**Kick-off memo: benchtop glue robot**

Our assembly customers lay hot-melt beads on small housings by hand. Beads wander, and operators wait while glue is laid. They need a benchtop 3-axis glue dispensing robot with two tables: one is reloaded while the other is glued.

**Business**
- 300 machines a year.
- Factory cost at most €4,000. Tooling at most €20,000 in all.

**Work**
- Glue every point of a 180 × 130 mm area on each table.
- Fixture and parts weigh up to 4 kg a table. Existing fixtures bolt to M4 holes on a 40 mm grid.
- Parts are glued on their top faces, 60 to 100 mm above the table. Flat parts, 10 to 40 mm high, follow later; a fitter may reset the machine for them.
- For loading, the whole fixture stands clear in front of the head.
- Horizontal travel at 400 mm/s or more; beads repeat within ±0.1 mm.

**Glue**
- Standard 30 ml syringes: body 25.4 mm, ears 44 mm across, Luer-lock tip. Glue at up to 130 °C.
- Shop air at 6 bar, G1/8 port. Mains 230 V, 50 Hz, C13 cord.

**Place**
- Bench space 800 mm deep and 1,000 mm wide, with a lamp 750 mm above the bench. Plugs, cables and syringe changes must fit in this.
- The bench carries 75 kg of machine.
- Glue strings and drips fall on the machine daily.

**People**
- Operators load by hand beside the running head. A stop button must cut motor power, and the head must not drop when power fails.
- Outer surfaces beside the heated glue stay below 65 °C, except parts handled with gloves at a syringe change.
- Electricians must reach everything inside with the machine standing on its feet.

## Design

**Hands on one table, glue on the other**

The brief is mostly about the loading operator. The work must come forward to the hands, and the hot head should stay away from them. I weigh a moving bridge over fixed tables first. It would have to carry the cross axis, about 9 kg, and a head of about 8 kg: 17 kg × 3 m/s² = 51 N before friction. It would also sweep over the hands. A moving table with 5 kg of work comes to about 7 kg, so 21 N. So the bridge stands still and each table has its own axis.

A single column with an overhanging arm would leave the front more open. With my 100 × 30 column section (I about 2 × 10⁵ mm⁴, 273 mm free height), 80 N at 500 mm reach turns the column enough to drop the tip by 40,000 × 273 × 500 / (69,000 × 2 × 10⁵) = 0.4 mm. With two columns the beam is held at both ends. Counting only its roof and floor, it droops about 0.003 mm under the head.

The tables are 200 × 150 × 10 mm, 260 mm apart, with M4 holes at 40 mm. The cross stroke of 500 mm puts the tip 250 mm to each side of the middle; the tables' outer edges lie at 230. Each table travels 300 mm. The tip can stand 149 to 151 mm either way from the table's middle, and the edge is at 75. At the front end the table's rear edge is about 35 mm ahead of the foremost part of the head.

**One drive, used four times**

At 400 mm/s a ball screw of 10 mm lead turns at 2,400 rpm, where a stepper has little torque left. Servos would solve that, but four of them strain €4,000. A 20-tooth pulley for a 3 mm pitch belt moves 60 mm a turn, so 400 rpm is enough. With 32 microsteps a pulse is 60 / 6,400 = 0.009 mm. The pitch radius is 9.55 mm, so a 1.2 N m motor holds 126 N, and I count on 60 N running. A table needs about 25 N with friction, the cross axis about 30 N.

All four axes share motor frame, pulley, 15 mm belt, idler fork, anchor and sensor. Each table runs on two 15 mm miniature rails with four ball blocks, the head on two 12 mm rails. Buffers meet solid stops 4 mm beyond the working stroke, before a block can leave its rail.

**A head that must not fall**

The vertical slide weighs 21 N bare and 41 N with 2 kg on it. A belt doesn't hold without power, so the vertical motor gets a spring-applied brake: 0.6 N m / 9.55 mm = 63 N. A tension spring takes 4 N at the top and 15 N at the foot. A fully loaded upward start still takes about 55 N of the 60 N, which is my thinnest drive margin. As the 60 N is only my guess at half the holding force, this start isn't shown: the motor's torque curve at 300 rpm has to confirm it, or the acceleration must come down.

The stroke is 100 mm, with the tip 48 to 148 mm above the tables. Work must also pass under the vertical housing, whose lowest screw heads are 115 mm above the table. The head plate has spare rows of holes that set the holder 35 or 70 mm lower for flat parts.

**130 °C next to fingers**

An aluminium barrel, 42 mm outside and 26 mm in the bore, holds the syringe and a 120 W cartridge heater. I allow settings up to 150 °C. Around it lie 4 mm of aerogel felt and a PTFE jacket. The felt passes about 0.023 × 90 / 0.004 = 520 W/m², which the jacket should shed at about 59 °C. PEEK parts separate the barrel from its bracket and from the housing of the cable socket.

At 7 bar the air pushes the cap up with π/4 × 22.6² × 0.7 = 281 N. A hinged brass yoke with a clamp screw takes this to two M5 pivots, about 140 N each, 16 mm out from their seat on the barrel. Their strength at 150 °C has yet to be worked out. Ceramic spacers, stainless pivots and PEEK bushes keep the yoke cooler than the barrel. Lugs under the cap hook the syringe's ears, so cap, syringe and tip lift out together.

The nozzle is a hollow cone that keeps the tip warm. Only 5 mm of tip stands out below it, so deep narrow recesses are out of reach. The brief asks for top faces, and I accept that.

Bare, the nozzle would get nearly as hot as the barrel. A PTFE cone therefore snaps over the jacket's foot and holds at least 4 mm of the same felt round it. The felt again passes at most 520 W/m², and the cone's outside is about 1.8 times the nozzle's, so I expect no more than the jacket's 59 °C on its flank. The price is a wider nose: 24 mm across at the mouth, where the nozzle has 8. Beside an edge just over 5 mm high, the bead must keep 12 mm away. The cone widens upward, so beside an edge 28 mm high or more it must keep 29 mm away. The cone is pulled off before the nozzle is unscrewed.

**What 300 a year and €20,000 of tools allow**

Long parts repeat along their length, so I extrude them in 6063: base sides, table beds, table covers, columns, beam and vertical housing. That is six dies, which I expect at about €2,000 each. Steel is ruled out by the bench. Columns and base sides weigh about 11.6 kg in aluminium; the same sections in steel add 22 kg and take a 63 kg machine to 85.

Plates, carriages and blocks are milled from 6061. Deck, tray, the other covers and the boxes' walls are laser-cut sheet, folded where needed, which takes no dedicated tools. The €8,000 left over won't buy moulds for two pendant shells, so those are printed in PA12 powder. Holder parts are turned or milled.

I buy motors, rails, blocks, belts, drives, the 24 V supply, temperature controller, valve, regulator, cable chain and connectors.

**Drips outside, electrics inside**

Covers close over the guides. The table carriages, 8 mm thick, reach out sideways through 10 mm slots above a 2 mm sill. Deck and sloping console are one folded sheet that slides forward under the tables. It draws out 120 mm with its looms still plugged in, and comes off once they are unplugged and its earth wire is unscrewed. Every unit on the tray is then reached from above; a few screws under the beds need an angled key.

The stop button opens a relay with two contacts in series ahead of all four drives. It also cuts the current to the brake coil and the glue trigger.

**Order of building**

Each table axis is built on its bed. Beds and sides go between the front and rear plates, and the wired tray is screwed on from below. Carriages, risers, covers and tables follow. The beam is made up with its axis, dowelled between the columns, bolted into the sides' T-slots and squared there. Then come the temperature box on the left column, the vertical axis, cable chain and looms, the tested holder, the dispense controller outside the left column, and last the deck and pendant.

**Against the brief**

- Work area: met on the left table, 200 × 150 mm. Missed on the right one while the pendant hangs on its hook: the outer 50 mm of the 180 need it off.
- Load: met, 5 kg a table at about 25 N of 60 N.
- Fixture grid: met, M4 at 40 mm.
- Parts 60 to 100 mm high: met, tip from 48 mm, clearance 115 mm.
- Flat parts: to be tested. The lowest setting gives −22 to 78 mm, so the soft limit must protect the table. The head's cables must be re-tied with up to 55 mm more slack.
- Clear loading: met, about 35 mm.
- Speed: met by layout, 500 mm/s at 500 rpm.
- Repeatability of ±0.1 mm: to be tested; belt stretch decides it.
- Syringe, air and mains: met; sized for 7 bar and 150 °C, with G1/8 port and C14 inlet.
- Bench space: met. About 690 mm deep with the pendant's plugs and cable, 860 wide with its cable on the bench, and 660 high while a syringe is lifted out, which leaves 90 mm for the hand. The mains cord's plug and bend have about 200 mm behind the rear plate.
- Mass: met by estimate. Base 25, table axes 13, columns 6, cross axis 9, vertical axis 4, head plate and holder 1.5, controllers and pendant 4.5: 63 kg.
- Drips: to be tested.
- Stop and power failure: met for cutting motor power, by the relay in the motor supply, and for holding the head, 63 N of brake against 41 N. How far the head sinks before the brake has stopped it is open; it must be worked out from the brake's closing time, and measured.
- Surfaces below 65 °C: missed at the tip and round the mouth of the nozzle's cone, which stay near the glue's heat; only the guard can keep fingers off them. Jacket, the cone's flank and yoke are to be tested; I estimate 59 °C on the first two and 56 °C on the yoke. Cap and syringe get hot too and are handled with gloves.
- Access on its feet: met for the units on the tray, the bridge's plugs and the cross motor. To be tested for a table's motor, which hangs under its bed: with its pulley on it must drop 30 mm to come free, and the tray leaves 27. So the pulley has to come off first, by its two set screws, which lie open under the bed once the belt is off and the motor is lowered on to the tray; the bare shaft needs only 21 mm.
- Factory cost: not costed; the parts list must be priced against the €4,000 before release. Tooling: to be quoted; six dies at about €2,000 make €12,000. Shared drives, extrusions and untooled sheet serve both.

Weak spots remain. There are no guard doors or interlocks. At the left end the motor hood comes within 10 mm of the temperature box, 6 at the buffer. At the right end the head comes within about 6 mm of the hanging pendant, so the pendant must come off its hook before the head passes 420 mm, which the right table's outer strip needs. Both gaps can pinch a finger and belong in the risk assessment. A fixed clear guard must keep hands out of the head's sweep and the gap at the temperature box, with a syringe door that cuts all that the stop button cuts, the brake coil included. How the tables pass it without trapping a hand has to be worked out, within the 12 kg still free and the factory cost. The pendant's hook must move to the outside of the right column, which takes some of the 140 mm of bench width left; the cable's way from there has to be worked out with it. A hard twist on the clamp knob can load the yoke beyond the air force, so its torque needs a test. A knob that slips must replace it, set by that test to hold the 281 N without harming the yoke.

The model that follows still lacks these, and all three hold up its release:
- guard and syringe door
- new place for the pendant
- slipping knob

design.py (build123d, millimetres) builds the pieces and their assembly, and ends with product, the parts list, where each made piece names the folder of its shop programs. Its other words: bodies: what moves as one, the first standing still; joins: how the copies of a body hold; joints: a tree, each at 0 in the pose drawn; after: joints that move first; holds_by: the pair that keeps a setting, or hand, or load; loose: taken away before the rest moves; stops: copies that meet at the end of a range; loops: pins that close a linkage; couples: gears, screws, belts and cables; springs: their two ends; order: each copy with the way it comes from, and how far; show: about six seconds of the product at work; comes_out: pulls right out; carries: the load of its use; yearly: how many are made in a year; spec: the ratings, loads, sizes and flows of such a product; drives: what moves each axis; tools: tool points with their payload; harnesses: wires and cables with their ends, holds and runs, cut to length. Part 1 of 7:

FILE: design.py
"""Benchtop glue dispensing robot: two tables under a bridge, with a heated holder for 30 ml syringes.

+x points to the operator, +y to the operator's right, z up; the origin lies on the bench under the middle of the rear face.
The machine's X axis runs along y, and its two Y axes along x.
"""

import math
from collections import defaultdict, namedtuple
from contextlib import contextmanager
from functools import cache
from itertools import accumulate

from build123d import *


FRONT, REAR, RIGHT, LEFT, UP, DOWN = (1, 0, 0), (-1, 0, 0), (0, 1, 0), (0, -1, 0), (0, 0, 1), (0, 0, -1)
BOTH = (-1, 1)
CUT = Mode.SUBTRACT

# Screws, by thread
PITCH = {3: 0.5, 4: 0.7, 5: 0.8, 6: 1, 8: 1.25}
CLEAR = {3: 3.4, 4: 4.5, 5: 5.5, 6: 6.6, 8: 9}
HEAD = {3: 5.5, 4: 7, 5: 8.5, 6: 10, 8: 13}
KEY = {3: 2.5, 4: 3, 5: 4, 6: 5, 8: 6}
COUNTERBORE = {3: 6.5, 4: 7.5, 5: 9.5, 6: 11, 8: 14}
COUNTERSINK_M3 = 6.8  # ISO 10642
CLINCH_HOLE, CLINCH_BODY = {3: 4.2, 4: 5.4}, {3: (6.3, 1.5), 4: (7.9, 2)}  # self-clinching nuts
DRIVER_SLOT = (1.5, 1.2)
DOWEL_TIGHT, DOWEL_SLIP, DOWEL_L, DOWEL_DEPTH = 3.98, 4.03, 10, 6.5  # holes for dowels ISO 2338 4 m6
NOZZLE_THREAD, GLAND_THREAD, CORD_THREAD, G18 = (16, 1), (16, 1.5), (12, 1.5), (9.73, 0.907)  # diameter and pitch; G1/8

# Base
FOOT_H, FOOT_D = 18, 25
FOOT_X, FOOT_Y = (80, 478), 300
BASE_HALF = 320
PLATE, REAR_RIM = 10, 2  # front and rear plate; the rear one stands over the deck as a rim
SIDE_L, SIDE_H, SIDE_T = 500, 116, 30
SIDE_END = PLATE + SIDE_L
SLOT_Z = (40, 120)  # slot I8
SLOT_MOUTH, SLOT_LIP, SLOT_FLOOR, SLOT_WIDE = 8.2, 4.5, 12.25, 20
SIDE_SCREW_Y, SIDE_SCREW_Z = 305, (57, 103)
WINDOW_X, WINDOW_Z, WINDOW, WINDOW_R = 70, 80, (42, 26), 8  # the cables' way from the base into the left column
TIE_BAR_Z, TIE_BAR_OFF, TIE_BAR_REACH, TIE_BAR_SCREWS = 73, 5, 22, [(WINDOW_X + s * 15, SIDE_SCREW_Z[0]) for s in BOTH]  # takes their pull before it
TIE_TONGUES, TONGUE_NECK = {"box cord": (54, 5), "controller cord": (65, 5), "loom": (81, 10)}, (11, 19)  # x and width of each tongue; its neck, from the bar's back
DECK_Z, DECK_T, DECK_HALF = 135, 2, 307
DECK_SCREW_Y, DECK_SCREW_Z, DECK_FLANGE_Z = (-240, -35, 35, 240), 123, 116
SLOPE_X, SLOPE_ANGLE, NOSE_X, APRON_X, APRON_Z = 530, 30, 578, 558, 24
NOSE_R = 6
CONSOLE = [(SLOPE_X, DECK_Z, NOSE_R), (NOSE_X, DECK_Z - (NOSE_X - SLOPE_X) * math.tan(math.radians(SLOPE_ANGLE)), NOSE_R), (NOSE_X, 82, NOSE_R), (APRON_X, 72, NOSE_R), (APRON_X, APRON_Z)]
CHEEK_T, RIB_T = 1.5, 3
CONSOLE_HALF = BASE_HALF - CHEEK_T
RIB_SCREWS = [(531, 128.5), (572, 96.5), (552, 30)]
CHEEK_SCREWS = [(SIDE_END + PLATE / 2, z) for z in (49, 109)]
BUTTON_DOWN, BUTTON_Y, STOP_Y = 26, (-125, 113, 163, 263), 213  # down the slope; across it
BUTTON_NAMES, BUTTON_STROKE = ("left start", "right start", "pause", "reset"), 1.8
ROCKER_AT, PORT_AT = (APRON_X, 196, 48), (APRON_X, -197, 43)
ROCKER_TABS = {25: [(a * 6, b * 5.5) for a in BOTH for b in BOTH], 14: [(x, 0) for x in (-10, 0, 10)]}  # by a rocker's width: two poles, or one pole and its lamp
INLET_AT, FAN_AT, REAR_PORT_AT = (0, -235, 80), (PLATE, 0, 72), (0, 240, 70)
TRAY_HALF, TRAY_T = 283.5, 2
TRAY_SCREW_X, TRAY_SCREW_Y = (60, 260, 460), 277

# Electrics on the tray: middle of each unit, and its holes
TRAY_Z = FOOT_H + TRAY_T
SUPPLY_AT, SUPPLY_HOLES, SUPPLY_PITCH = (390, -207), (150, 50), 9.5
SUPPLY_POLES = ("L", "N", "PE", "0 V 1", "0 V 2", "0 V 3", "24 V 1", "24 V 2", "24 V 3")
SUPPLY_PLATE, SUPPLY_SCREWS = (270, 508, -262, -174), [(276, -256), (503, -235)]  # the supply stands on a plate that is screwed down from above
DRIVE_AT, DRIVE_HOLES = {"X": (200, -41), "Y1": (330, -41), "Z": (200, 41), "Y2": (330, 41)}, 112
DRIVE_SOCKETS, DRIVE_FACE, DRIVE_SOCKET_Z = {"power": (-43, 5.08, 2), "motor": (-22, 5.08, 4), "step": (30, 3.81, 4)}, 28, 17  # middle, pitch and poles
FILTER_AT, RELAY_AT, SMALL_HOLES = (50, -200), (420, -25), 64
FILTER_TABS = {"N in": (-18, -12), "L in": (-18, 0), "N out": (18, -12), "L out": (18, 0), "PE": (-18, 12)}
RELAY_TABS = {"1 in": (-18, -8), "1 out": (-4, -8), "2 in": (-4, 8), "2 out": (-18, 8), "check 1": (8, -8), "check 2": (8, 8), "coil +": (18, -8), "coil -": (18, 8)}
FILTER_H, RELAY_H, TAB_H = 30, 36, 7
DIN_AT, DIN_L, DIN_HOLES, DIN_W, DIN_H = (180, -207), 96, 82, 35, 7.5  # DIN rail 35 x 7.5
TERMINALS, TERMINAL_W, TERMINAL_H, TERMINAL_ENTRIES = ("PE 1", "PE 2", "L", "N", "PE 3", "0 V 1", "24 V 1", "24 V 2", "0 V 2", "drive fuse", "board fuse"), 5.2, 40, (28, 16, -16, -28)
DUCT_X, DUCT_Y, DUCT_END, DUCT_W, DUCT_WALL, DUCT_PITCH, DUCT_SLOT = 110, 122, 442, 40, 1.5, 12, 8
DUCT_LENGTHS = {"Side": DUCT_END - DUCT_X - DUCT_W / 2 - 2, "Cross": 2 * DUCT_Y + DUCT_W}
DUCT_SCREWS = (-108, 0, 108)
LID_LENGTHS = {"Side": DUCT_LENGTHS["Side"], "Cross": 94}  # the cross duct's lid is cut in three, to pass between the Y beds
EARTH_AT, DECK_EARTH_AT = (85, -252), (538, -160)
REAR_EARTHS = {"frame": ((PLATE, -190, 88), FRONT, DOWN), "to side": ((PLATE, -250, 103), FRONT, LEFT)}  # each screw's place, the way it looks, and the way of its tag
FRONT_EARTHS = {"front plate": ((SIDE_END, -90, 85), REAR, DOWN), "to deck": ((SIDE_END + PLATE, -215, 95), FRONT, LEFT)}
SIDE_EARTH_AT, COLUMN_EARTH_AT = (45, SIDE_T - BASE_HALF, 103), (44, -BASE_HALF, 445)
TAG_T, LOCK_WASHER_T = 0.8, 0.5
FUSE_HOLE, FUSE_TABS = 12.3, [(0, -3), (0, 3)]
CONSOLE_WAY_Z, CONSOLE_WAY_D = 42, 22.5
CONSOLE_SOCKET_L, CONSOLE_OUTLET, POLE_PITCH = 16, (18, 0, 20), 3.2  # the console's two looms go into the front plate by angled plugs
CORD_CLIP_D, CORD_CLIP_H, SIDE_CLIP_X, SIDE_CLIP_Z = 6.4, 8, (200, 325, 450), 80  # the switch's cord has a way of its own, along the left side,
FRONT_CLIP_Y, FRONT_CLIP_Z, APRON_CLIP_Y, APRON_CLIP_Z = (-230, -170), 76, (90, 150), 61  # the front plate and the console's apron
TIE_BASE, TIE_BASE_H = 19, 4.5
TRAY_TIES = {"fan": (68, DUCT_PITCH, FRONT), "relay": (RELAY_AT[0], 55, LEFT), "rear socket": (105, 212, REAR)}  # each tie base's place, and the way of its wires
BED_TIES, FRONT_TIE_Y, FRONT_TIE_Z = ({"Y1 sensor": (450, 10)}, {"Y2 sensor": (340, -4), "Y2 bed front": (450, 20), "Y2 bed rear": (340, 20)}), 50, 90  # for the Y sensors' leads; y from each bed's middle
SLOPE_TIE_Y, SLOPE_TIE_DOWN = (-160, -80, 85, 138, 188, 238), 16  # the buttons' loom runs under the slope, so far below them
BOARD_AT, BOARD_SIZE, BOARD_HOLES = (290, 221), (260, 100), [(x, s * 45) for x in (-125, -42, 42, 125) for s in BOTH]
SOCKET_PITCH, SOCKET_Y = {"PH": 2, "XH": 2.5, "VH": 3.96}, {"PH": -43.5, "XH": -40.5, "VH": -43}  # by JST series
# The motion board's sockets from J1 on: middle, series and poles. They look at the duct's slots, the pendant's to the rear; like sockets have like pins
BOARD_SOCKETS = {"supply": (115.5, "VH", 2), "fan": (-111, "XH", 2), "X step": (-99, "XH", 4), "Y1 step": (-85, "XH", 4), "Z step": (-70.5, "XH", 4), "Y2 step": (-53, "XH", 4),
                 "X home": (-28, "XH", 3), "Z home": (-16, "XH", 3), "Y1 home": (-4, "XH", 3), "Y2 home": (8, "XH", 3), "buttons": (25.5, "XH", 8), "stop": (55, "XH", 5),
                 "relay": (84, "XH", 6), "trigger": (105.5, "PH", 3), "brake": (97, "PH", 2), "pendant": (-15, "PH", 4), "front socket": (69, "PH", 4)}
STANDOFF_L, STANDOFF_HOLE, STUD_HOLE, BOARD_T = 10, 4.2, 4, 1.6

# Belt axes, in their own frame: x along the travel from the motor's axis, z up from the motor's seat
MOTOR_S, MOTOR_L, MOTOR_HOLES, MOTOR_PILOT, MOTOR_FLANGE = 56.4, 56, 47.14, 38.1, 5  # NEMA 23
SHAFT_D, SHAFT_L, MOTOR_THREAD = 8, 21, 10
MOTOR_LEAD = (MOTOR_S / 2 + 3, 0, 7 - MOTOR_L)  # middle of the cable's outlet
BRAKE_D, BRAKE_L, BRAKE_LEAD = 48, 13, (22.5, -8.5, -5 - MOTOR_L)  # on the Z motor: its 0.6 N m hold 63 N, and slide and payload weigh 41
TROUGH_Z, TROUGH_HALF, SHOULDER_H = 6, 17, 2
CARRIAGE_Z, CARRIAGE_T = 35, 8
BELT_PITCH, BELT_W, BELT_Z, TEETH = 3, 15, 20.4, 20  # HTD 3M
PITCH_R = TEETH * BELT_PITCH / (2 * math.pi)
THRUST = 60  # N: 1.2 N m holding, half of it running, on a radius of 9.55
BELT_BACK, BELT_LAND, BELT_TIP = PITCH_R + 0.8, PITCH_R - 0.38, PITCH_R - 1.53
PULLEY_FACE, PULLEY_FLANGE, PULLEY_HUB = 16.4, 1.3, 7.5
SET_SCREW_Z = BELT_Z - PULLEY_FACE / 2 - PULLEY_FLANGE - PULLEY_HUB / 2
IDLER_L, SHIM_T = PULLEY_FACE + 2 * PULLEY_FLANGE, 0.5
FORK_H, FORK_FOOT, FORK_TAIL, FORK_BORE, FORK_SCREWS = 27.5, 10, 33, 4.98, [(26, -5), (26, 5)]
DRAW_SCREW_Z = TROUGH_Z + FORK_FOOT / 2  # an M3 screw draws the fork back until the belt carries 35 N a run
ANCHOR_L, ANCHOR_H, ANCHOR_SCREWS = 31, 27.5, [(-5, 4.5), (5, 4.5)]  # it runs 1.5 over the trough's floor
ANCHOR_SEAT, ANCHOR_GROOVES = [BELT_Z - CARRIAGE_Z + s * (BELT_W / 2 + 0.1) for s in BOTH], [(k - 4.5) * BELT_PITCH for k in range(10)]
ANCHOR_GROOVE_W, ANCHOR_GROOVE_L, ANCHOR_FLOOR = 2.5, 13.8, BELT_TIP - 0.05
CLAMP_T, CLAMP_SCREWS = 2, [(x, z) for x in (-11, 11) for z in (-4.5, -24.5)]
FLAG_SCREWS = [(-6, -8), (6, -8)]
SENSOR_W, SENSOR_H, SENSOR_Y, SENSOR_LEAD_Y, SENSOR_HOLE = 8, 12, -2, -4.5, 7
SENSOR_GAP = 2  # to the anchor on one side and the belt on the other; the play of all their screws adds up to 1.2
OVERTRAVEL = 4  # from each end of the working stroke, where the home sensor or the soft limit lies, to the buffer's first touch
BUFFER_D, BUFFER_L, BUFFER_STUD = 10, 10, 8  # 280 N/mm: a run-away at full speed squeezes it by 3 at most, and the rails go on for 5.5
STOP_BLOCK, STOP_SCREWS = (14, 16, 23), 8
Guide = namedtuple("Guide", "width height pitch top wide long holes port")
MINI_12 = Guide(12, 8, 25, 13, 27, 34.7, (15, 20), 1.8)  # mini rail 12; its blocks have oil holes
MINI_15 = Guide(15, 10, 40, 16, 32, 42.1, (20, 25), 3)  # mini rail 15; its blocks take M3 grease nipples
PORT_DEPTH, PORT_UNDER_TOP = 5, 2.7
# centres: motor to idler; at: the carriage as drawn; ends: its travel from there to the buffers; home: the end with the sensor; lead: the hole for its cable;
# half: half the carriage's length; stops: the ends that have a stop block (at the others a cover's end block is the stop)
Drive = namedtuple("Drive", "guide rails rail_l blocks centres at ends home lead half stops")
X_DRIVE = Drive(MINI_12, (-27, 27), 630, 38, 570, 35, (-OVERTRAVEL, 500 + OVERTRAVEL), 0, 59, 56, ())
Y_DRIVE = Drive(MINI_15, (-36, 36), 412, 25, 414, 358, (-284 - OVERTRAVEL, 16 + OVERTRAVEL), 1, 354, 60, (0,))
Z_DRIVE = Drive(MINI_15, (-27.5,), 206, 22, 213, 100, (-24 - OVERTRAVEL, 76 + OVERTRAVEL), 0, 38, 44, (0, 1))

# Y axes and tables
TABLE_Y, Y_MOTOR_X, Y_SEAT_Z = 130, 50, 103
BED_HALF, BED_LEDGE, BED_SCREW, BED_DOWEL = 58, 64, (52, 10), (23, 10)
Y_COVER_HALF, Y_COVER_TOP, Y_COVER_SKIRT, Y_END_T = 59, 158, 147, 2
SILL_Y, SILL_H = 54, 2  # the beds' sills keep spills out and leave slots of 10
Y_COVER_SCREW, Y_END_SCREW = (54, 153.5), (44, 141.5)
Y_BLOCK_T, Y_BLOCK_H, Y_BLOCK_SCREW, Y_BLOCK_WEB, Y_BLOCK_RECESS = 10, 23, 36, 4, 27
Y_BLOCK_X = (PLATE + Y_END_T + Y_BLOCK_T / 2, SIDE_END - Y_END_T - Y_BLOCK_T / 2)
RISER_L, RISER_T, RISER_Y, RISER_Z, RISER_SCREWS = 2 * Y_DRIVE.half, 10, 65.5, 137, 50
RISER_LEDGE = 3  # each riser stands on the carriage's top, which sets the table level
TABLE_SIZE, TABLE_T, TABLE_Z, TABLE_SCREWS, TABLE_GRID = (150, 200), 10, 175, 60, 40

# Bridge
COLUMN_X, COLUMN_W, COLUMN_T, COLUMN_Z, COLUMN_BOLTS = 70, 100, 30, 20, 70
COLUMN_VOID, COLUMN_WALL = 22, 6  # half the width of its hollow, and its inner wall
COLUMN_FRONT, COLUMN_OUT = COLUMN_X + COLUMN_W / 2, BASE_HALF + COLUMN_T
BEAM_Z, BEAM_TOP, BEAM_REAR, BEAM_FRONT, BEAM_WALL = 393, 493, 20, 118, 6
BEAM_SCREWS = [(32, 486), (108, 486), (32, 400)]
BEAM_INNER_SCREWS = [(76, 486), (76, 400)]  # their heads bear on the column's inner wall
BEAM_DOWELS = [(95.5, 417), (95.5, 466)]
X_SEAT = (84, -X_DRIVE.centres / 2, 438.5)
HATCH, HATCH_WAY, HATCH_AT = (143, 80), (135, 60), (37.5, 0)  # it bares the X motor, its plug, its sensor's plug and the beam's earth screws
HATCH_SCREWS = [(HATCH_AT[0] + a * 65.5, b * 35) for a in BOTH for b in BOTH]
CAP_T, CAP_SCREWS, CAP_SCREW_Y = 2, 88, 342
X_COVER_HALF, COVER_T = 348, 1.5
X_COVER = [(129.5, 403), (136, 416), (136, 470), (129.5, 483)]
X_COVER_SCREW_Y, X_COVER_SCREW_Z = 341, (427, 459)
HARNESS_X, HARNESS_Y, COLUMN_WINDOW_H = 60, -334.5, 46  # the column's window reaches higher than the base's, so that the cables bend on R 25
BEAM_WAY_Z, BEAM_WAY, BEAM_OUTLET, BEAM_OUTLET_D, BEAM_ROOF = 469, (20, 30), (54, -85), 22, 7  # cables into and out of the beam
BEAM_EARTHS = {"to column": (76, -12), "bridge": (92, -12)}  # behind the hatch, in the X axis's frame
CHAIN_X, CHAIN_Y, CHAIN_H, CHAIN_W, CHAIN_ROOM = 47, -30, 23, 48, (18, 37)  # y: the fixed end's pin
CHAIN_PITCH, CHAIN_R, CHAIN_TURN, CHAIN_LINKS, CHAIN_LYING, CHAIN_END_L = 22, 41, 32, 19, 1, 20
CHAIN_Z, CHAIN_RISE, CHAIN_WALL = BEAM_TOP + CHAIN_H / 2, 2 * CHAIN_R, (CHAIN_H - CHAIN_ROOM[0]) / 2
CHAIN_SCREW_X, CHAIN_SCREW_Y = (CHAIN_X - 5, CHAIN_X + 5), -13  # y from an end's pin
CHAIN_LANES = {"head": -8, "Z axis": 9}  # across the chain from its middle
COMB_TOOTH, COMB_TOP = (8, 1.5, 0.8), -6.5  # each lane is tied to a tooth of the comb at both ends
REDUCER_AT, REDUCER_EAR, REDUCER_H = (31, -212), 11, 11.5  # the hose steps down from 6 to 4
BEAM_TIES = {"hose": (29.5, -275), "beam 1": (CHAIN_X + CHAIN_LANES["head"], -160), "beam 2": (CHAIN_X + CHAIN_LANES["head"], -112)}  # tie bases on the beam
ROOF_TIES = {"X plugs": (49.5, -238), "in beam": (58.5, -214)}  # and under its roof

# Z axis; y is counted from the head's middle
HEAD_Y = X_SEAT[1] + X_DRIVE.at
Z_REAR, Z_FRONT, Z_HALF, Z_WALL, Z_BOTTOM, Z_TOP, Z_END_T = 146, 189, 41, 6.5, 300, 588, 8
Z_BELT_Y, Z_MOTOR_Z, Z_BOSS = 10.5, 550, 13
Z_END_SCREWS = [(x, s * (Z_HALF - Z_WALL / 2)) for x in (153, 180) for s in BOTH]
Z_COVER = [(213, -Z_HALF), (222.5, -30), (222.5, 30), (213, Z_HALF)]
Z_COVER_SCREW_Y = 13.5
TIE_RISE, TIE_BORE, TIE_W, TIE_SADDLE = 16, 11, 3.6, 1.5  # the cable tie, from the screw of its mount
TIE_SEAT = Pos(0, TIE_RISE, TIE_W / 2) * Rot(0, 85, 0) * Rot(15, 0, 0) * Pos(0, 0, -TIE_W / 2)  # it leads the cables along the cover's edge, and a little down
SADDLE_Z, SADDLE_T, NECK_HALF = (391, 497), 8, 25
SADDLE_SCREWS = [(s * 17, z) for s in BOTH for z in (396.5, 491)]
Z_MOUNT_SCREWS = [(s * 30.5, z) for s in BOTH for z in (410, 480)]
KEY_HOLES = [(y, X_SEAT[2] + z) for y, z in ANCHOR_SCREWS]  # with Z at its foot a key passes housing and saddle, and frees the X belt's anchor
HOOD_X, HOOD_T, FLOOR_T, FLOOR_SCREWS, HOOD_SCREW_Y = 76, 2, 6, [(136, -8), (136, 8)], 14
LEAD_HOLE, HOOD_HOLES, HOOD_HOLE_D, HOOD_TIE_X = (102, -26.5), [(-26, 571), (-26, 536)], 20, 88  # the head's cables enter the hood above, the Z axis's below
SLIDE_Z = Z_MOTOR_Z - Z_DRIVE.at
EAR_X, EAR_Y, EAR_T, EAR_H = 202, 46, 8, 64
LIP_T, LIP_SEAT, LIP_W = 1.5, 6, 18  # rubber lips leave slots of 11 for the ears
HEAD_PLATE_X, HEAD_PLATE_T, HEAD_PLATE_HALF, HEAD_PLATE_Z, HEAD_PLATE_PITCH = 225, 8, 54, (352, 553), 35
SPRING_X, SPRING_Y, SPRING_Z, POST_D, POST_NECK = 170, 29, (388, 582), 8, 5
# Music wire EN 10270-1 DH, wound with 3 N of initial tension; 0.11 N/mm: 4 N at the top of the stroke and 15 N at its foot, where the hooks bear 750 MPa of the 1000 allowed
SPRING_D, SPRING_WIRE, SPRING_COILS, SPRING_FREE = 9.6, 1, 148, 168
SPRING_HOOK = POST_NECK / 2 + SPRING_WIRE
SPRING_L = SPRING_Z[1] - SPRING_Z[0] + 2 * SPRING_HOOK

# Heated holder; x and y are counted from the nozzle's axis
NOZZLE_X, TIP_Z = 273, 299
JACKET_D, JACKET_Z = 54, (327, 451)
JACKET_BORE, JACKET_SHELF, JACKET_NECK, JACKET_MOUTH = 50, (436.5, 439), 27, 47
BARREL_D, BARREL_BORE, BARREL_Z, BARREL_FLOOR = 42, 26, (329, 434), 10
BARREL_BOSS, BARREL_FOOT, KEEPER_T, NOZZLE_FLANGE = 25, 3.5, 3, 40
HEATER_R, HEATER_D, HEATER_L, HEATER_END = 17, 6, 60, 4
PROBE_D, PROBE_L, FUSE_D, FUSE_L, SENSE_ANGLE = 4, 20, 5, 12, 40  # probe and thermal fuse lie so far to each side of the heater
PROBE_AT, FUSE_AT = ((s * HEATER_R * math.sin(math.radians(SENSE_ANGLE)), HEATER_R * math.cos(math.radians(SENSE_ANGLE))) for s in BOTH)
WAIST_R, WAIST_Z, LEAD_OUTLET = 14.5, (394, 404), 8  # the leads lie in the barrel's waist, and leave it by a pocket under the arm
BARREL_EARTH_AT, BARREL_EARTH_W = (-19, 0, 374), 10
SYRINGE_D, SYRINGE_BORE, SYRINGE_RIM, SYRINGE_EARS, SYRINGE_Z = 25.4, 22.6, 2, 44, 442  # 30 ml syringe
LUER_TIP, LUER_MOUTH, LUER_TAPER, LUER_L, LUER_DEPTH = 3.96, 4.29, 0.06, 8.5, 7.5  # Luer cone and socket, ISO 80369-7
LUER_LUGS, LUER_COLLAR, LUER_PROUD = (7.8, 3, 1.2), 10.5, 2.1  # Luer lock, ISO 80369-7: over the lugs, their width and their length; the collar, and the cone beyond it
TIP_D, TIP_OUT, NOZZLE_MOUTH = 4, 5, 6.5
NOZZLE_ROOMS = [(12, -17), (9, -21)]  # diameter and floor of each step of the warm chamber round the tip
CONE_Z, CONE_TOP, CONE_WALL, CONE_LIP = TIP_Z + TIP_OUT - JACKET_Z[0], 9, 1.5, 1.5  # the cone round the nozzle, from the jacket's foot
CONE_FOOT, CONE_SEAT, CONE_MOUTH = 12, 10, 5.5  # radii at its lower end: outside, round the felt, and of its mouth
SNAP_Z, SNAP_DEPTH, SNAP_PLAY = (4, 7), 0.6, 0.15  # the jacket's groove for it
TIP_L = BARREL_Z[0] + BARREL_FLOOR - LUER_L + (LUER_MOUTH - LUER_TIP) / LUER_TAPER - TIP_Z
CAP_FLANGE_D, CAP_FLANGE_T, LUG_R, LUG_D, LUG_HEAD, CAP_TWIST = 43, 4, 18, 4, 10, 35  # the cap twists on to the syringe's ears
CAP_D, CAP_TOP, CAP_BOSS_TOP, AIR_Z = 32, 471, 483, 460
ELBOW_STUD, ELBOW_H, ELBOW_REACH, ELBOW_STOP = 9, 20, 18.5, 4
PISTON_Z, KNOB_Z = 405, CAP_BOSS_TOP - 1.5 + 40
YOKE_HALF, YOKE_LEG, YOKE_T, YOKE_Z, YOKE_BAR, PIVOT_Z, PIVOT_D, PIVOT_SOCKET = 38, 6, 12, (419, 510), 10, 427, 7, 2.5
YOKE_PLAY, SPACER_D, SPACER_L, PIVOT_THREAD, PIVOT_KEY = 0.2, 10, 12, 18, 3  # each pivot is tightened on a ceramic spacer, which takes its bending to the barrel
YOKE_EYE, BUSH_PROUD, BUSH_HEAD = 10, 0.5, (11.5, 2.5)  # spacer, stainless pivot and bush pass 0.014 W/K a side: the yoke stays under 60 C with the barrel at 150 C
YOKE_TOE, YOKE_TOE_H = 14, 5
SPACER_SEAT = YOKE_HALF - YOKE_LEG - BUSH_PROUD - YOKE_PLAY - SPACER_L
BRACKET_HALF, BRACKET_T, BRACKET_Z, BRACKET_SUNK = 43, 12, (398, 428), 7
BRACKET_SCREW_Y = 31
BRACKET_SCREWS = [(s * BRACKET_SCREW_Y, z) for s in BOTH for z in (403, 415)]
PAD_W, PAD_Z, PAD_SUNK, BARREL_SCREW_Z, BARREL_SCREW_SUNK = 18, (404, 428), 2, (409, 423), 6.5
JACKET_SCREW_Z = 413
LEAD_Y, LEAD_D, LEAD_Z, PLUG_L = 56, 22, (400, 428), 30
ARM_Z, ARM_W, ARM_H, ARM_SCREWS, ARM_SEAT_W, ARM_SUNK = 409, 19, 12, 13, 6, 8
YOKE_OPEN = math.degrees(math.asin((PIVOT_Z - ARM_Z - ARM_H / 2) / YOKE_TOE))
ARM_NOTCH_W, ARM_NOTCH_H = 6, 2  # a key passes over and under the arm to the bracket's screws
LEAD_BORE, SOCKET_CUPS, PLUG_CUPS = 7, -9, 16  # the wires' way in the lead housing; the contacts' ends, from its top
SOCKET_D, SOCKET_L, SOCKET_FLAT = 16, 6, 7.5  # the socket's spigot, and its two flats from the axis
LEAD_SLEEVE_D, LEAD_SLEEVE_Y = 5.5, (21, 53)  # it overhangs the edge in the lead housing
CORD_D, CORD_GLAND_H = 5.7, 15  # sheathed cable 3 G 0.75
HEAD_WAYS, CONTROL_WAYS = {"heater": (2.25, 5.1), "probe": (-3, 4)}, {"cord": (-2.25, CORD_D), "trigger": (3, 4)}  # place and diameter of each cable in a gland

# Dispense controller, from its rear lower corner at the column's side
CONTROL_AT, CONTROL_L, CONTROL_W, CONTROL_H = (2, -355, 218), 150, 60, 246
PANEL_X, PANEL_Y = CONTROL_L - 1, -29
GAUGE_Z, OUTLET_Z, REGULATOR_Z, DIAL_Z, MODE_Z, POWER_Z = 205, 166, 127, 80, 55, 32
OUTLET_Y, VACUUM_Y, FITTING_H, BULKHEAD_FLANGE, BULKHEAD_STOP = -17, -38, 16.5, 2, -10
RIM_Y, RIM_OPENING, RIM_Z, RIM_T = (-CONTROL_W, 10), (-51, -3), (10, 85), 3
REGULATOR_BACK, REGULATOR_PORT_R, NEEDLE_BACK, NEEDLE_INLET = -36, OUTLET_Y - PANEL_Y, -26, -12
AIR_IN_AT, CONTROL_FUSE_AT, CONTROL_WAY_Z, CONTROL_WAY_D = (PANEL_Y, REGULATOR_Z - REGULATOR_PORT_R), (-40, 90), 54, 20
CONTROL_SCREWS = [(x, z) for x in (33, 103) for z in (56, 225)]
CONTROL_COVER_SCREWS = [(9, 9), (9, CONTROL_H - 9), (138, CONTROL_H - 9)]
STAY_SCREWS = [(132, 25), (132, 70)]
VALVE_AT, VALVE_TIE_AT, TRANSFORMER_AT, BOBBIN_TOP, CONTROL_EARTH_AT = (54, OUTLET_Z), (23, 140), (55, 24), 32, (15, 70)
TRANSFORMER_TABS = {"L": (-6, -15), "N": (6, -15), "18 V 1": (-12, 15), "18 V 2": (-6, 15)}
TIMER_AT, TIMER_SIZE, TIMER_HOLES = (70, 84), (80, 44), [(a * 36, b * 18) for a in BOTH for b in BOTH]
TIMER_SOCKETS = {"supply": (-22, -16, "VH"), "mode": (11, -16, "PH"), "dial": (24, -16, "XH"), "valve": (-26, 16, "XH"), "trigger": (3, 16, "PH")}  # from J1 on; no two are alike

# Temperature box
BOX_X, BOX_Y, BOX_HALF, BOX_TOP, BOX_END_T = (35, 128), -338, 36, 598, 2
BOX_FLOOR_T, BOX_ROOF_T, BOX_FLOOR_SCREWS = 12, 10, 56
BOX_SCREW_Z, BOX_SIDE_SCREW_X, BOX_FRONT_SCREW_Y, BOX_REAR_SCREW_Y = (501, 592), (41, 70), 30.5, 18
METER_Z, METER_L, TOGGLE_Z = 546, 66, 582
METER_POLES = {"L": (-1, 3), "N": (-1, 2), "relay common": (1, 4), "relay NO": (1, 3), "probe +": (1, 1), "probe -": (1, 0)}  # side and row of each terminal
BOX_CORD_AT, BOX_GLAND_AT, BOX_FUSE_AT = (53, -337), (49, 516), (24, 578)
BOX_EARTH_AT, BOX_BOND_AT = (85, -360), (97, -324)  # the incoming earth has a screw of its own

# Pendant, from the middle of its lower front edge: x across, y up its face, z out of it
PENDANT_AT, PENDANT_TILT, PENDANT_LEAN, PENDANT_TURN = (178.5, 325.5, 177), 7, 11, -40  # turned so that it hangs between the column and the head at the end of X
PENDANT_HALF = [(38, 3, 14), (40, 105, 24), (58, 133, 16), (55, 202, 12)]
PENDANT_ENDS, PENDANT_SEAM, PENDANT_T, PENDANT_WALL, PENDANT_EDGE = (-3, 213), 10, 26, 2.5, 8
PENDANT_SCREWS, PENDANT_BOARD_Z, PENDANT_SUNK = [(s * x, y) for s in BOTH for x, y in ((26, 28), (41, 188))], -8, 14.3
BEZEL_Y, BEZEL_T = (136, 195), 1
SCREEN_Y, SCREEN_VIEW, KEYPAD_Y, KEYPAD_SIZE, KEY_PITCH = 164.5, (58, 44), 69, (54, 108), (12.5, 11.3)
TAIL_Y, TAIL_W, PENDANT_PADS_Y, SCREEN_PADS_Y = 120, 35, 28, 142
HOOK_Y, HOOK_W, HOOK_T, HOOK_IN, HOOK_POINT = 132, 20, 2.5, 15, 4
HOOK_RISE, HOOK_SKEW = 38, 20  # the pendant comes off only when it is lifted 11, and passes the X cover as it does
FUNNEL_W, FUNNEL_Y, FUNNEL_DEPTH = 32, (117, 137), 3  # leads the tongue into its pocket
HOOK_SCREW_Y, HOOK_SCREW_Z, HOOK_BEND = 341, (250, 264), (-15, 9)  # the ends of its bend


# ---------------------------------------------------------------- Features


def on(point, way=UP, x=None):
    """A place at a point, with its z along a way."""
    return Location(Plane(origin=point, x_dir=x, z_dir=way))


def upright(point, way):
    """A place on a wall that looks along a way, with its y up."""
    return on(point, way, Vector(UP).cross(Vector(way)))


def grid(dx, dy, at=(0, 0)):
    return [(at[0] + a * dx / 2, at[1] + b * dy / 2) for a in BOTH for b in BOTH]


def pair(dx, dy=0, at=(0, 0)):
    return [(at[0] + s * dx / 2, at[1] + s * dy / 2) for s in BOTH]


def oblong(x0, x1, y0, y1, r=0):
    return [(x0, y0, r), (x1, y0, r), (x1, y1, r), (x0, y1, r)]


def centred(size, r, at=(0, 0), play=0):
    return oblong(*[middle + s * (length / 2 + play) for middle, length in zip(at, size) for s in BOTH], r)


def mirrored(half):
    return [*half, *[(-x, *rest) for x, *rest in half[::-1]]]


def shifted(corners, dx, dy):
    return [(x + dx, y + dy, *r) for x, y, *r in corners]


def block(x0, x1, y0, y1, z0, z1, mode=Mode.ADD):
    with Locations(((x0 + x1) / 2, (y0 + y1) / 2, (z0 + z1) / 2)):
        Box(abs(x1 - x0), abs(y1 - y0), abs(z1 - z0), mode=mode)


def rod(points, way, d, length, mode=Mode.ADD):
    with Locations(*[on(p, way) for p in points]):
        Cylinder(d / 2, length, align=(Align.CENTER, Align.CENTER, Align.MIN), mode=mode)


def drill(points, way, d, depth):
    rod(points, way, d, depth, CUT)


def pointed_hole(point, way, d, depth, angle):
    drill([point], way, d, depth)
    with Locations(on(point, way) * Pos(0, 0, depth)):
        Cone(d / 2, 0, d / 2 / math.tan(math.radians(angle / 2)), align=(Align.CENTER, Align.CENTER, Align.MIN), mode=CUT)


def counterbore(points, way, thread, depth, sunk):
    drill(points, way, CLEAR[thread], depth)
    drill(points, way, COUNTERBORE[thread], sunk)


def driver_slot(top):
    block(-10, 10, -DRIVER_SLOT[0] / 2, DRIVER_SLOT[0] / 2, top - DRIVER_SLOT[1], top, CUT)


def outline(corners):
    """A sketch through corners (x, y) or (x, y, radius)."""
    with BuildSketch() as shape:
        Polygon(*[c[:2] for c in corners], align=None)
        for r in sorted({c[2] for c in corners if len(c) > 2 and c[2]}):
            fillet([v for v in shape.vertices() if any(tuple(c[2:]) == (r,) and math.dist(c[:2], (v.X, v.Y)) < 1e-4 for c in corners)], r)
    return shape.sketch


def prism(plane, corners, length, voids=(), mode=Mode.ADD):
    with BuildSketch(plane) as section:
        add(outline(corners))
        for void in voids:
            add(outline(void), mode=CUT)
    extrude(section.sketch, amount=length, dir=plane.z_dir, mode=mode)


def hexagon(flats, z0, z1, mode=Mode.ADD):
    with BuildSketch(Plane.XY.offset(z0)) as section:
        RegularPolygon(flats / 2, 6, major_radius=False)
    extrude(section.sketch, amount=z1 - z0, mode=mode)


def turned(corners, mode=Mode.ADD):
    """Revolves corners (radius, z) about z."""
    with BuildSketch(Plane.XZ) as section:
        add(outline(corners))
    revolve(section.sketch, Axis.Z, mode=mode)


def beside(line, gap):
    """The line that runs a gap to the left of this one."""
    normals = [Vector(a[1] - b[1], b[0] - a[0]).normalized() for a, b in zip(line, line[1:])]
    mitres = [(m + n) * (gap / (1 + m.dot(n))) for m, n in zip([normals[0], *normals], [*normals, normals[-1]])]
    return [(x + m.X, y + m.Y) for (x, y), m in zip(line, mitres)]


def folded(corners, t):
    """The section of a sheet that lies to the left of a line through (x, y) or (x, y, inside radius); the usual radius is its thickness."""
    line, radii = [c[:2] for c in corners], [(*c, t)[2] for c in corners[1:-1]]
    left = [(b[0] - a[0]) * (c[1] - b[1]) > (b[1] - a[1]) * (c[0] - b[0]) for a, b, c in zip(line, line[1:], line[2:])]
    near = [(*p, r) for p, r in zip(line, [0, *[r + t if turn else r for r, turn in zip(radii, left)], 0])]
    far = [(*p, r) for p, r in zip(beside(line, t), [0, *[r if turn else r + t for r, turn in zip(radii, left)], 0])]
    return near + far[::-1]


def on_slope(y):
    a = math.radians(SLOPE_ANGLE)
    return on((SLOPE_X + BUTTON_DOWN * math.cos(a), y, DECK_Z - BUTTON_DOWN * math.sin(a)), (math.sin(a), 0, math.cos(a)), RIGHT)


def dsub_opening(place, depth, hole=3):
    """Cut-out 20.5 x 11.4 and two M3 holes for a 9-pin D-sub socket (IEC 60807-3, shell E)."""
    prism(Plane(place).offset(-depth), mirrored([(8.75, -5.7, 2.5), (10.75, 5.7, 2.5)]), depth, mode=CUT)
    with Locations(*[place * Pos(x, 0, -depth / 2) for x, _ in pair(25)]):
        Cylinder(hole / 2, depth, mode=CUT)


# ---------------------------------------------------------------- Standard parts and bought units


@cache
def make_screw(name):
    standard, size = name.split()
    d, length = map(float, size.lstrip("M").split("x"))
    tip = min(0.12 * d, 0.6)
    shank = [(0, -length), (d / 2 - tip, -length), (d / 2, tip - length)]
    with BuildPart() as screw:
        if standard == "ISO4762":
            turned([*shank, (d / 2, 0), (HEAD[d] / 2, 0), (HEAD[d] / 2, 0.9 * d), (HEAD[d] / 2 - 0.09 * d, d), (0, d)])
            hexagon(KEY[d], 0.45 * d, d, CUT)
        elif standard == "ISO7380":
            turned([*shank, (d / 2, 0), (0.95 * d, 0), (0.95 * d, 0.22 * d, 0.25 * d), (0.42 * d, 0.55 * d), (0, 0.55 * d)])
            hexagon({3: 2, 4: 2.5, 5: 3}[d], 0.22 * d, d, CUT)
        elif standard == "ISO10642":
            turned([*shank, (d / 2, -0.62 * d), (1.12 * d, 0), (0, 0)])
            hexagon({3: 2, 4: 2.5}[d], -0.44 * d, 0, CUT)
        elif standard == "ISO4017":
            turned([*shank, (d / 2, 0), (0, 0)])
            hexagon(HEAD[d], 0, 2 * d / 3)
        elif standard == "ISO4026":
            turned([*shank, (d / 2, 0), (0, 0)])
            hexagon(d / 2, -d / 2, 0, CUT)
        else:
            turned([(0, -length), (0.3, -length), (d / 2, 0.8 * d - length), (d / 2, 0), (0.95 * d, 0), (0.95 * d, 0.83 * d, 1), (0, 0.83 * d)])
            block(-1.4, 1.4, -0.3, 0.3, 1.1, d, CUT)
            block(-0.3, 0.3, -1.4, 1.4, 1.1, d, CUT)
    return screw.part


def make_ring(bore, outside, height):
    with BuildPart() as ring:
        turned(oblong(bore / 2, outside / 2, 0, height))
    return ring.part


def make_nut(thread, flats, height):
    with BuildPart() as nut:
        hexagon(flats, 0, height)
        drill([(0, 0, 0)], UP, thread, height)
    return nut.part


def make_clinch_nut(thread):
    (d, height), bore, shank = CLINCH_BODY[thread], thread / 2, CLINCH_HOLE[thread] / 2
    with BuildPart() as nut:
        turned([(bore, -0.9), (shank, -0.9), (shank, 0), (d / 2, 0), (d / 2, height), (bore, height)])
    return nut.part


def make_pin(d, length):
    with BuildPart() as pin:
        rod([(0, 0, 0)], UP, d, length)
        chamfer(pin.edges().filter_by(GeomType.CIRCLE), 0.3)
    return pin.part


def make_slot_nut():
    with BuildPart() as nut:
        prism(Plane.YZ.offset(-11), mirrored([(4.35, -6.4), (6.75, -4), (6.75, 0), (3.9, 0), (3.9, 1.2)]), 22)
        drill([(0, 0, -7)], UP, 8, 9)
    return nut.part


def make_foot():
    with BuildPart() as foot:
        turned([(0, -FOOT_H), (FOOT_D / 2 - 0.5, -FOOT_H, 2), (FOOT_D / 2, 0), (3, 0), (3, 10), (0, 10)])
    return foot.part


def make_buffer():
    """z = 0 seats on a carriage's end."""
    with BuildPart() as buffer:
        turned([(0, -BUFFER_STUD), (2, -BUFFER_STUD), (2, 0), (BUFFER_D / 2, 0), (BUFFER_D / 2, BUFFER_L, 0.5), (0, BUFFER_L)])
    return buffer.part


def make_motor_case():
    with BuildPart() as case:
        block(-MOTOR_S / 2, MOTOR_S / 2, -MOTOR_S / 2, MOTOR_S / 2, -MOTOR_L, 0)
        fillet(case.edges().filter_by(Axis.Z), 4)
        for x, y in grid(MOTOR_S, MOTOR_S):  # room for the screw heads
            prism(Plane.XY.offset(-MOTOR_L), oblong(x - 9.4, x + 9.4, y - 9.4, y + 9.4, 4.5), MOTOR_L - MOTOR_FLANGE, mode=CUT)
        for z in (-MOTOR_FLANGE - 6, 14 - MOTOR_L):  # seams between the stator and its end caps
            prism(Plane.XY.offset(z), oblong(-MOTOR_S, MOTOR_S, -MOTOR_S, MOTOR_S), 0.5, [oblong(*[s * (MOTOR_S / 2 - 0.4) for s in BOTH * 2])], CUT)
        with Locations(MOTOR_LEAD):
            Box(6, 12, 10)
        rod([(0, 0, 0)], UP, MOTOR_PILOT, 1.6)
        drill([(0, 0, 1.6)], DOWN, SHAFT_D + 0.1, 42)
        drill([(x, y, 0) for x, y in grid(MOTOR_HOLES, MOTOR_HOLES)], DOWN, 5.1, MOTOR_FLANGE)
    return case.part


def make_motor_brake():
    """Springs close it on the rotor's rear end when its coil is dead."""
    with BuildPart() as brake:
        turned([(0, -MOTOR_L), (0, -MOTOR_L - BRAKE_L), (BRAKE_D / 2, -MOTOR_L - BRAKE_L, 1), (BRAKE_D / 2, -MOTOR_L)])
    return brake.part


def make_motor_shaft():
    with BuildPart() as shaft:
        turned([(0, -40), (SHAFT_D / 2, -40), (SHAFT_D / 2, SHAFT_L - 0.5), (SHAFT_D / 2 - 0.5, SHAFT_L), (0, SHAFT_L)])
        block(SHAFT_D / 2 - 0.5, SHAFT_D, -4, 4, 3, SHAFT_L, CUT)
    return shaft.part


def toothed_wheel(middle, flange):
    """HTD 3M teeth between two flanges."""
    low, high = middle - PULLEY_FACE / 2, middle + PULLEY_FACE / 2
    with BuildPart() as wheel:
        with BuildSketch(Plane.XY.offset(low)):
            Circle(BELT_LAND)
            with PolarLocations(BELT_LAND, TEETH, 180 / TEETH):
                Polygon((0.2, -1.25), (0.2, 1.25), (-1.28, 0.65), (-1.28, -0.65), align=None, mode=CUT)
        extrude(amount=PULLEY_FACE)
        rod([(0, 0, low - PULLEY_FLANGE), (0, 0, high)], UP, flange, PULLEY_FLANGE)
    return wheel.part


def make_idler():
    with BuildPart() as idler:
        add(toothed_wheel(0, 22))
        drill([(0, 0, -IDLER_L / 2)], UP, 9, IDLER_L)
        for s in BOTH:  # seats for bearing 685
            drill([(0, 0, s * IDLER_L / 2)], (0, 0, -s), 10.99, 5)
    return idler.part


def make_pulley():
    with BuildPart() as pulley:
        add(toothed_wheel(BELT_Z, 23))
        rod([(0, 0, BELT_Z - PULLEY_FACE / 2 - PULLEY_FLANGE)], DOWN, 17, PULLEY_HUB)
        drill([(0, 0, 0)], UP, SHAFT_D, CARRIAGE_Z)
        for way in (FRONT, RIGHT):
            drill([(0, 0, SET_SCREW_Z)], way, 4, 10)
    return pulley.part

def make_belt(drive):
    """Cut from the roll; its ends meet under the clamp, five teeth each, and are drawn as one."""
    arc = math.pi * PITCH_R

    def point(s, r):
        """The point s along the pitch line, clockwise from the top of the motor's pulley, at radius r."""
        back, s = divmod(s % (2 * (drive.centres + arc)), drive.centres + arc)
        a = max(s - drive.centres, 0) / PITCH_R
        x, y = min(s, drive.centres) + r * math.sin(a), r * math.cos(a)
        return (drive.centres - x, -y) if back else (x, y)

    tooth = [(-1.05, BELT_LAND), (-0.5, BELT_TIP), (0.5, BELT_TIP), (1.05, BELT_LAND)]
    count = round(2 * drive.centres / BELT_PITCH) + TEETH
    with BuildPart() as belt:
        with BuildSketch(Plane.XY.offset(BELT_Z - BELT_W / 2)):
            with Locations((drive.centres / 2, 0)):
                SlotCenterToCenter(drive.centres, 2 * BELT_BACK)
            Polygon(*[point(drive.at + (k + 0.5) * BELT_PITCH + s, r) for k in range(count) for s, r in tooth][::-1], align=None, mode=CUT)
        extrude(amount=BELT_W)
    return belt.part


def rail_section(guide, play=0):
    w, h = guide.width / 2 + play, guide.height
    waist = w - 0.08 * guide.width
    return mirrored([(w, -play), (w, 0.45 * h), (waist, 0.58 * h), (waist, 0.68 * h), (w, 0.8 * h), (w, h + play)])


def rail_holes(drive):
    """Places of a rail's screws, from its middle."""
    count = (drive.rail_l - 10) // drive.guide.pitch + 1
    return [(k - (count - 1) / 2) * drive.guide.pitch for k in range(count)]


def make_rail(drive):
    with BuildPart() as rail:
        prism(Plane.YZ.offset(-drive.rail_l / 2), rail_section(drive.guide), drive.rail_l)
        with Locations(*[(x, 0, drive.guide.height) for x in rail_holes(drive)]):
            CounterBoreHole(1.75, 3, 4.5)
    return rail.part


def make_ball_block(drive):
    g = drive.guide
    under = g.top - 0.8 * g.width
    with BuildPart() as body:
        block(7 - g.long / 2, g.long / 2 - 7, -g.wide / 2, g.wide / 2, under, g.top)
        block(-g.long / 2, g.long / 2, 0.5 - g.wide / 2, g.wide / 2 - 0.5, under, g.top - 0.6)  # end caps and wipers
        prism(Plane.YZ.offset(-g.long / 2), rail_section(g, 0.05), g.long, mode=CUT)
        drill([(x, y, g.top) for x, y in grid(*g.holes)], DOWN, 3, 4)
        for s in BOTH:  # grease ports
            drill([(s * g.long / 2, 0, g.top - PORT_UNDER_TOP)], (-s, 0, 0), g.port, PORT_DEPTH)
    return body.part


def make_grease_nipple():
    with BuildPart() as nipple:
        turned([(0, -4), (1.5, -4), (1.5, 1), (1.1, 2.4), (1.6, 3.2), (1, 4.5), (0, 4.5)])
        hexagon(4, 0, 1.8)
        drill([(0, 0, -4)], UP, 1, 8.5)
    return nipple.part


def make_home_sensor():
    with BuildPart() as sensor:
        prism(Plane.XY, centred((26, SENSOR_W), 0), 5)
        prism(Plane.XY, centred((SENSOR_W, SENSOR_W), 0), SENSOR_H)
        drill([(x, 0, 0) for x, _ in pair(17)], UP, 3.2, 5)
    return sensor.part


def chain_section(x0, x1, bars):
    """Side plates from x0 to x1, and cross bars on the sides named: the chain bends toward +y about pins along z."""
    for s in BOTH:
        block(x0, x1, -CHAIN_H / 2, CHAIN_H / 2, s * CHAIN_ROOM[1] / 2, s * CHAIN_W / 2)
    for s, start, end in bars:
        block(start, end, s * CHAIN_ROOM[0] / 2, s * CHAIN_H / 2, -CHAIN_W / 2, CHAIN_W / 2)


def chain_knuckle(x, pin):
    """The inner half with its pin, or the outer half with its eye; their faces stop the chain when it is straight and when it is fully bent."""
    inner, outer, wedge = CHAIN_ROOM[1] / 2, CHAIN_W / 2, CHAIN_H * math.tan(math.radians(CHAIN_TURN / 2))
    prism(Plane.XY.offset(-outer), [(x, 0), (x + wedge, CHAIN_H), (x - wedge, CHAIN_H)], CHAIN_W, mode=CUT)
    for s in BOTH:
        halves = [([(x, 0, s * inner)], (0, 0, s)), ([(x, 0, s * outer)], (0, 0, -s))]
        own, other = halves if pin else halves[::-1]
        drill(*other, 17.4, (outer - inner) / 2 + 0.1)
        rod(*own, 17, (outer - inner) / 2 - 0.1)
        rod(*own, 7 if pin else 7.2, outer - inner - 0.6, Mode.ADD if pin else CUT)


def make_chain_link():
    with BuildPart() as link:
        chain_section(0, CHAIN_PITCH, [(-1, 0.5, CHAIN_PITCH - 0.5), (1, 3.5, CHAIN_PITCH - 3.5)])
        chain_knuckle(0, pin=True)
        chain_knuckle(CHAIN_PITCH, pin=False)
    return link.part


def make_chain_end(side):
    """The fixed end lies before its pin (-1), the moving end behind it (1); its comb takes the pull off the cables."""
    (width, t, nib), floor = COMB_TOOTH, -CHAIN_ROOM[0] / 2
    tooth = [(3.5, floor), (7, floor), (7, COMB_TOP), (-3.5, COMB_TOP), (-3.5, COMB_TOP - t - nib), (-2, COMB_TOP - t - nib), (-2, COMB_TOP - t), (3.5, COMB_TOP - t)]
    with BuildPart() as end:
        chain_section(0, side * CHAIN_END_L, [(-1, side * 3, side * CHAIN_END_L)])
        block(side * 9, side * CHAIN_END_L, -CHAIN_ROOM[0] / 2 + 2, CHAIN_H, -CHAIN_W, CHAIN_W, CUT)
        chain_knuckle(0, pin=side > 0)
        for z in CHAIN_LANES.values():
            prism(Plane.XY.offset(z - width / 2), [(side * x, y) for x, y in tooth], width)
        drill([(-side * CHAIN_SCREW_Y, 0, x - CHAIN_X) for x in CHAIN_SCREW_X], LEFT, CLEAR[4], CHAIN_H)
    return end.part


def make_push_button():
    with BuildPart() as button:
        turned([(0, -30), (8.5, -30), (8.5, -16), (9.5, -16), (9.5, 0), (11, 0), (11, 1.2), (10.2, 2), (7.8, 2), (7.8, 0.8), (7.3, 0.8), (7.3, -3 - BUTTON_STROKE), (0, -3 - BUTTON_STROKE)])
        for x in (-4.75, 4.75):
            block(x - 0.25, x + 0.25, -1.4, 1.4, -37, -30)
    return button.part


def make_button_cap():
    with BuildPart() as cap:
        turned([(0, -3), (7.2, -3), (7.2, 2.3, 0.4), (0, 2.3)])
    return cap.part


def make_stop_body():
    with BuildPart() as body:
        turned([(0, -28), (7.5, -28), (7.5, -10), (8, -10), (8, 0), (11.5, 0), (11.5, 9, 1.2), (6.6, 9), (6.6, -2), (0, -2)])
        for x, y in grid(7, 8):
            block(x - 1.4, x + 1.4, y - 0.25, y + 0.25, -34, -28)
    return body.part


def make_stop_head():
    with BuildPart() as head:
        turned([(0, 2), (6.5, 2), (6.5, 13), (15, 13, 1), (15, 23, 3), (8, 25), (0, 25)])
        with Locations((0, 0, 19)), PolarLocations(16.3, 12):
            Cylinder(2, 14, mode=CUT)
    return head.part


def make_rocker_housing(width):
    """31 long, for a cut-out of 28.5 by 3 under its width."""
    w = width / 2
    with BuildPart() as housing:
        prism(Plane.XY, oblong(-15.5, 15.5, -w, w, 1), 2.2)
        prism(Plane.XZ.offset(1.6 - w), mirrored([(13.5, -17), (13.5, -9), (14.8, -2.6), (14.8, -2.1), (14.15, -2.1), (14.15, 0)]), width - 3.2)
        block(-11.6, 11.6, 2.9 - w, w - 2.9, -3, 2.2, CUT)
        for x, y in ROCKER_TABS[width]:
            block(x - 0.4, x + 0.4, y - 2, y + 2, -26, -17)
    return housing.part


def make_rocker(width):
    with BuildPart() as rocker:
        prism(Plane.XZ.offset(3 - width / 2), [(-11.4, 0.2), (0, -3), (10.8, -3), (11.3, 2.8), (0, 3.4, 20), (-10.4, 5.9)], width - 6)
    return rocker.part


def make_dsub_socket():
    with BuildPart() as socket:
        prism(Plane.XY, oblong(-15.4, 15.4, -6.2, 6.2, 1), 1)
        prism(Plane.XY.offset(-9), mirrored([(7.2, -4, 2), (8.6, 4, 2)]), 16)
        prism(Plane.XY.offset(-4.5), mirrored([(8.25, -5.35, 2.5), (10.15, 5.35, 2.5)]), 4.5)  # rear shell 19.3 x 10.7
        drill([(x, 0, 0) for x, _ in pair(25)], UP, 3.2, 1)
    return socket.part


def make_jack_screw():
    with BuildPart() as screw:
        hexagon(4.75, 0, 6)
        rod([(0, 0, 0)], DOWN, 3, 6)
        drill([(0, 0, 6)], DOWN, 3, 4.5)
    return screw.part


def make_dsub_plug():
    """Moulded plug with two thumb screws; z = 0 is its face."""
    with BuildPart() as plug:
        prism(Plane.XZ.offset(-7.5), mirrored([(16.5, 0), (16.5, 9, 2), (9.5, 13, 2), (8.5, 26, 3)]), 15)
        chamfer(plug.faces().filter_by(Axis.Y).edges(), 1.2)
        turned([(0, 26), (5.4, 26), (5.1, 28.5), (4.4, 28.5), (4.4, 29.7), (5, 29.7), (4.4, 33), (0, 33)])
        rod([(x, 0, 8) for x, _ in pair(25)], UP, 4, 8)
        rod([(x, 0, 14) for x, _ in pair(25)], UP, 6, 15)
        rod([(x, 0, 0) for x, _ in pair(25)], DOWN, 3, 3.5)
        prism(Plane.XY, mirrored([(7.3, -4.1, 2), (8.7, 4.1, 2)]), 0.5, mode=CUT)
    return plug.part


INLET_PINS = {"L": (-7, 3), "PE": (0, 7), "N": (7, 3)}


def make_mains_inlet():
    with BuildPart() as inlet:
        prism(Plane.XY, mirrored([(15.5, -18, 2), (26.5, 0, 5), (15.5, 18, 2)]), 3)
        prism(Plane.XY.offset(-24), oblong(-13.5, 13.5, -15.75, 15.75, 3), 24)
        prism(Plane.XY.offset(-14), mirrored([(12.2, -3), (12.2, 8), (7, 13)]), 17, mode=CUT)
        block(-11, 11, -14, -6.5, 2.2, 3, CUT)  # fuse drawer
        for x, y in INLET_PINS.values():
            block(x - 1, x + 1, y - 2, y + 2, -14, 0)
            block(x - 0.4, x + 0.4, y - 2.4, y + 2.4, -32, -24)
        with Locations(*[(x, 0, 3) for x, _ in pair(40)]):
            CounterSinkHole(1.7, 3.36, counter_sink_angle=90)
    return inlet.part
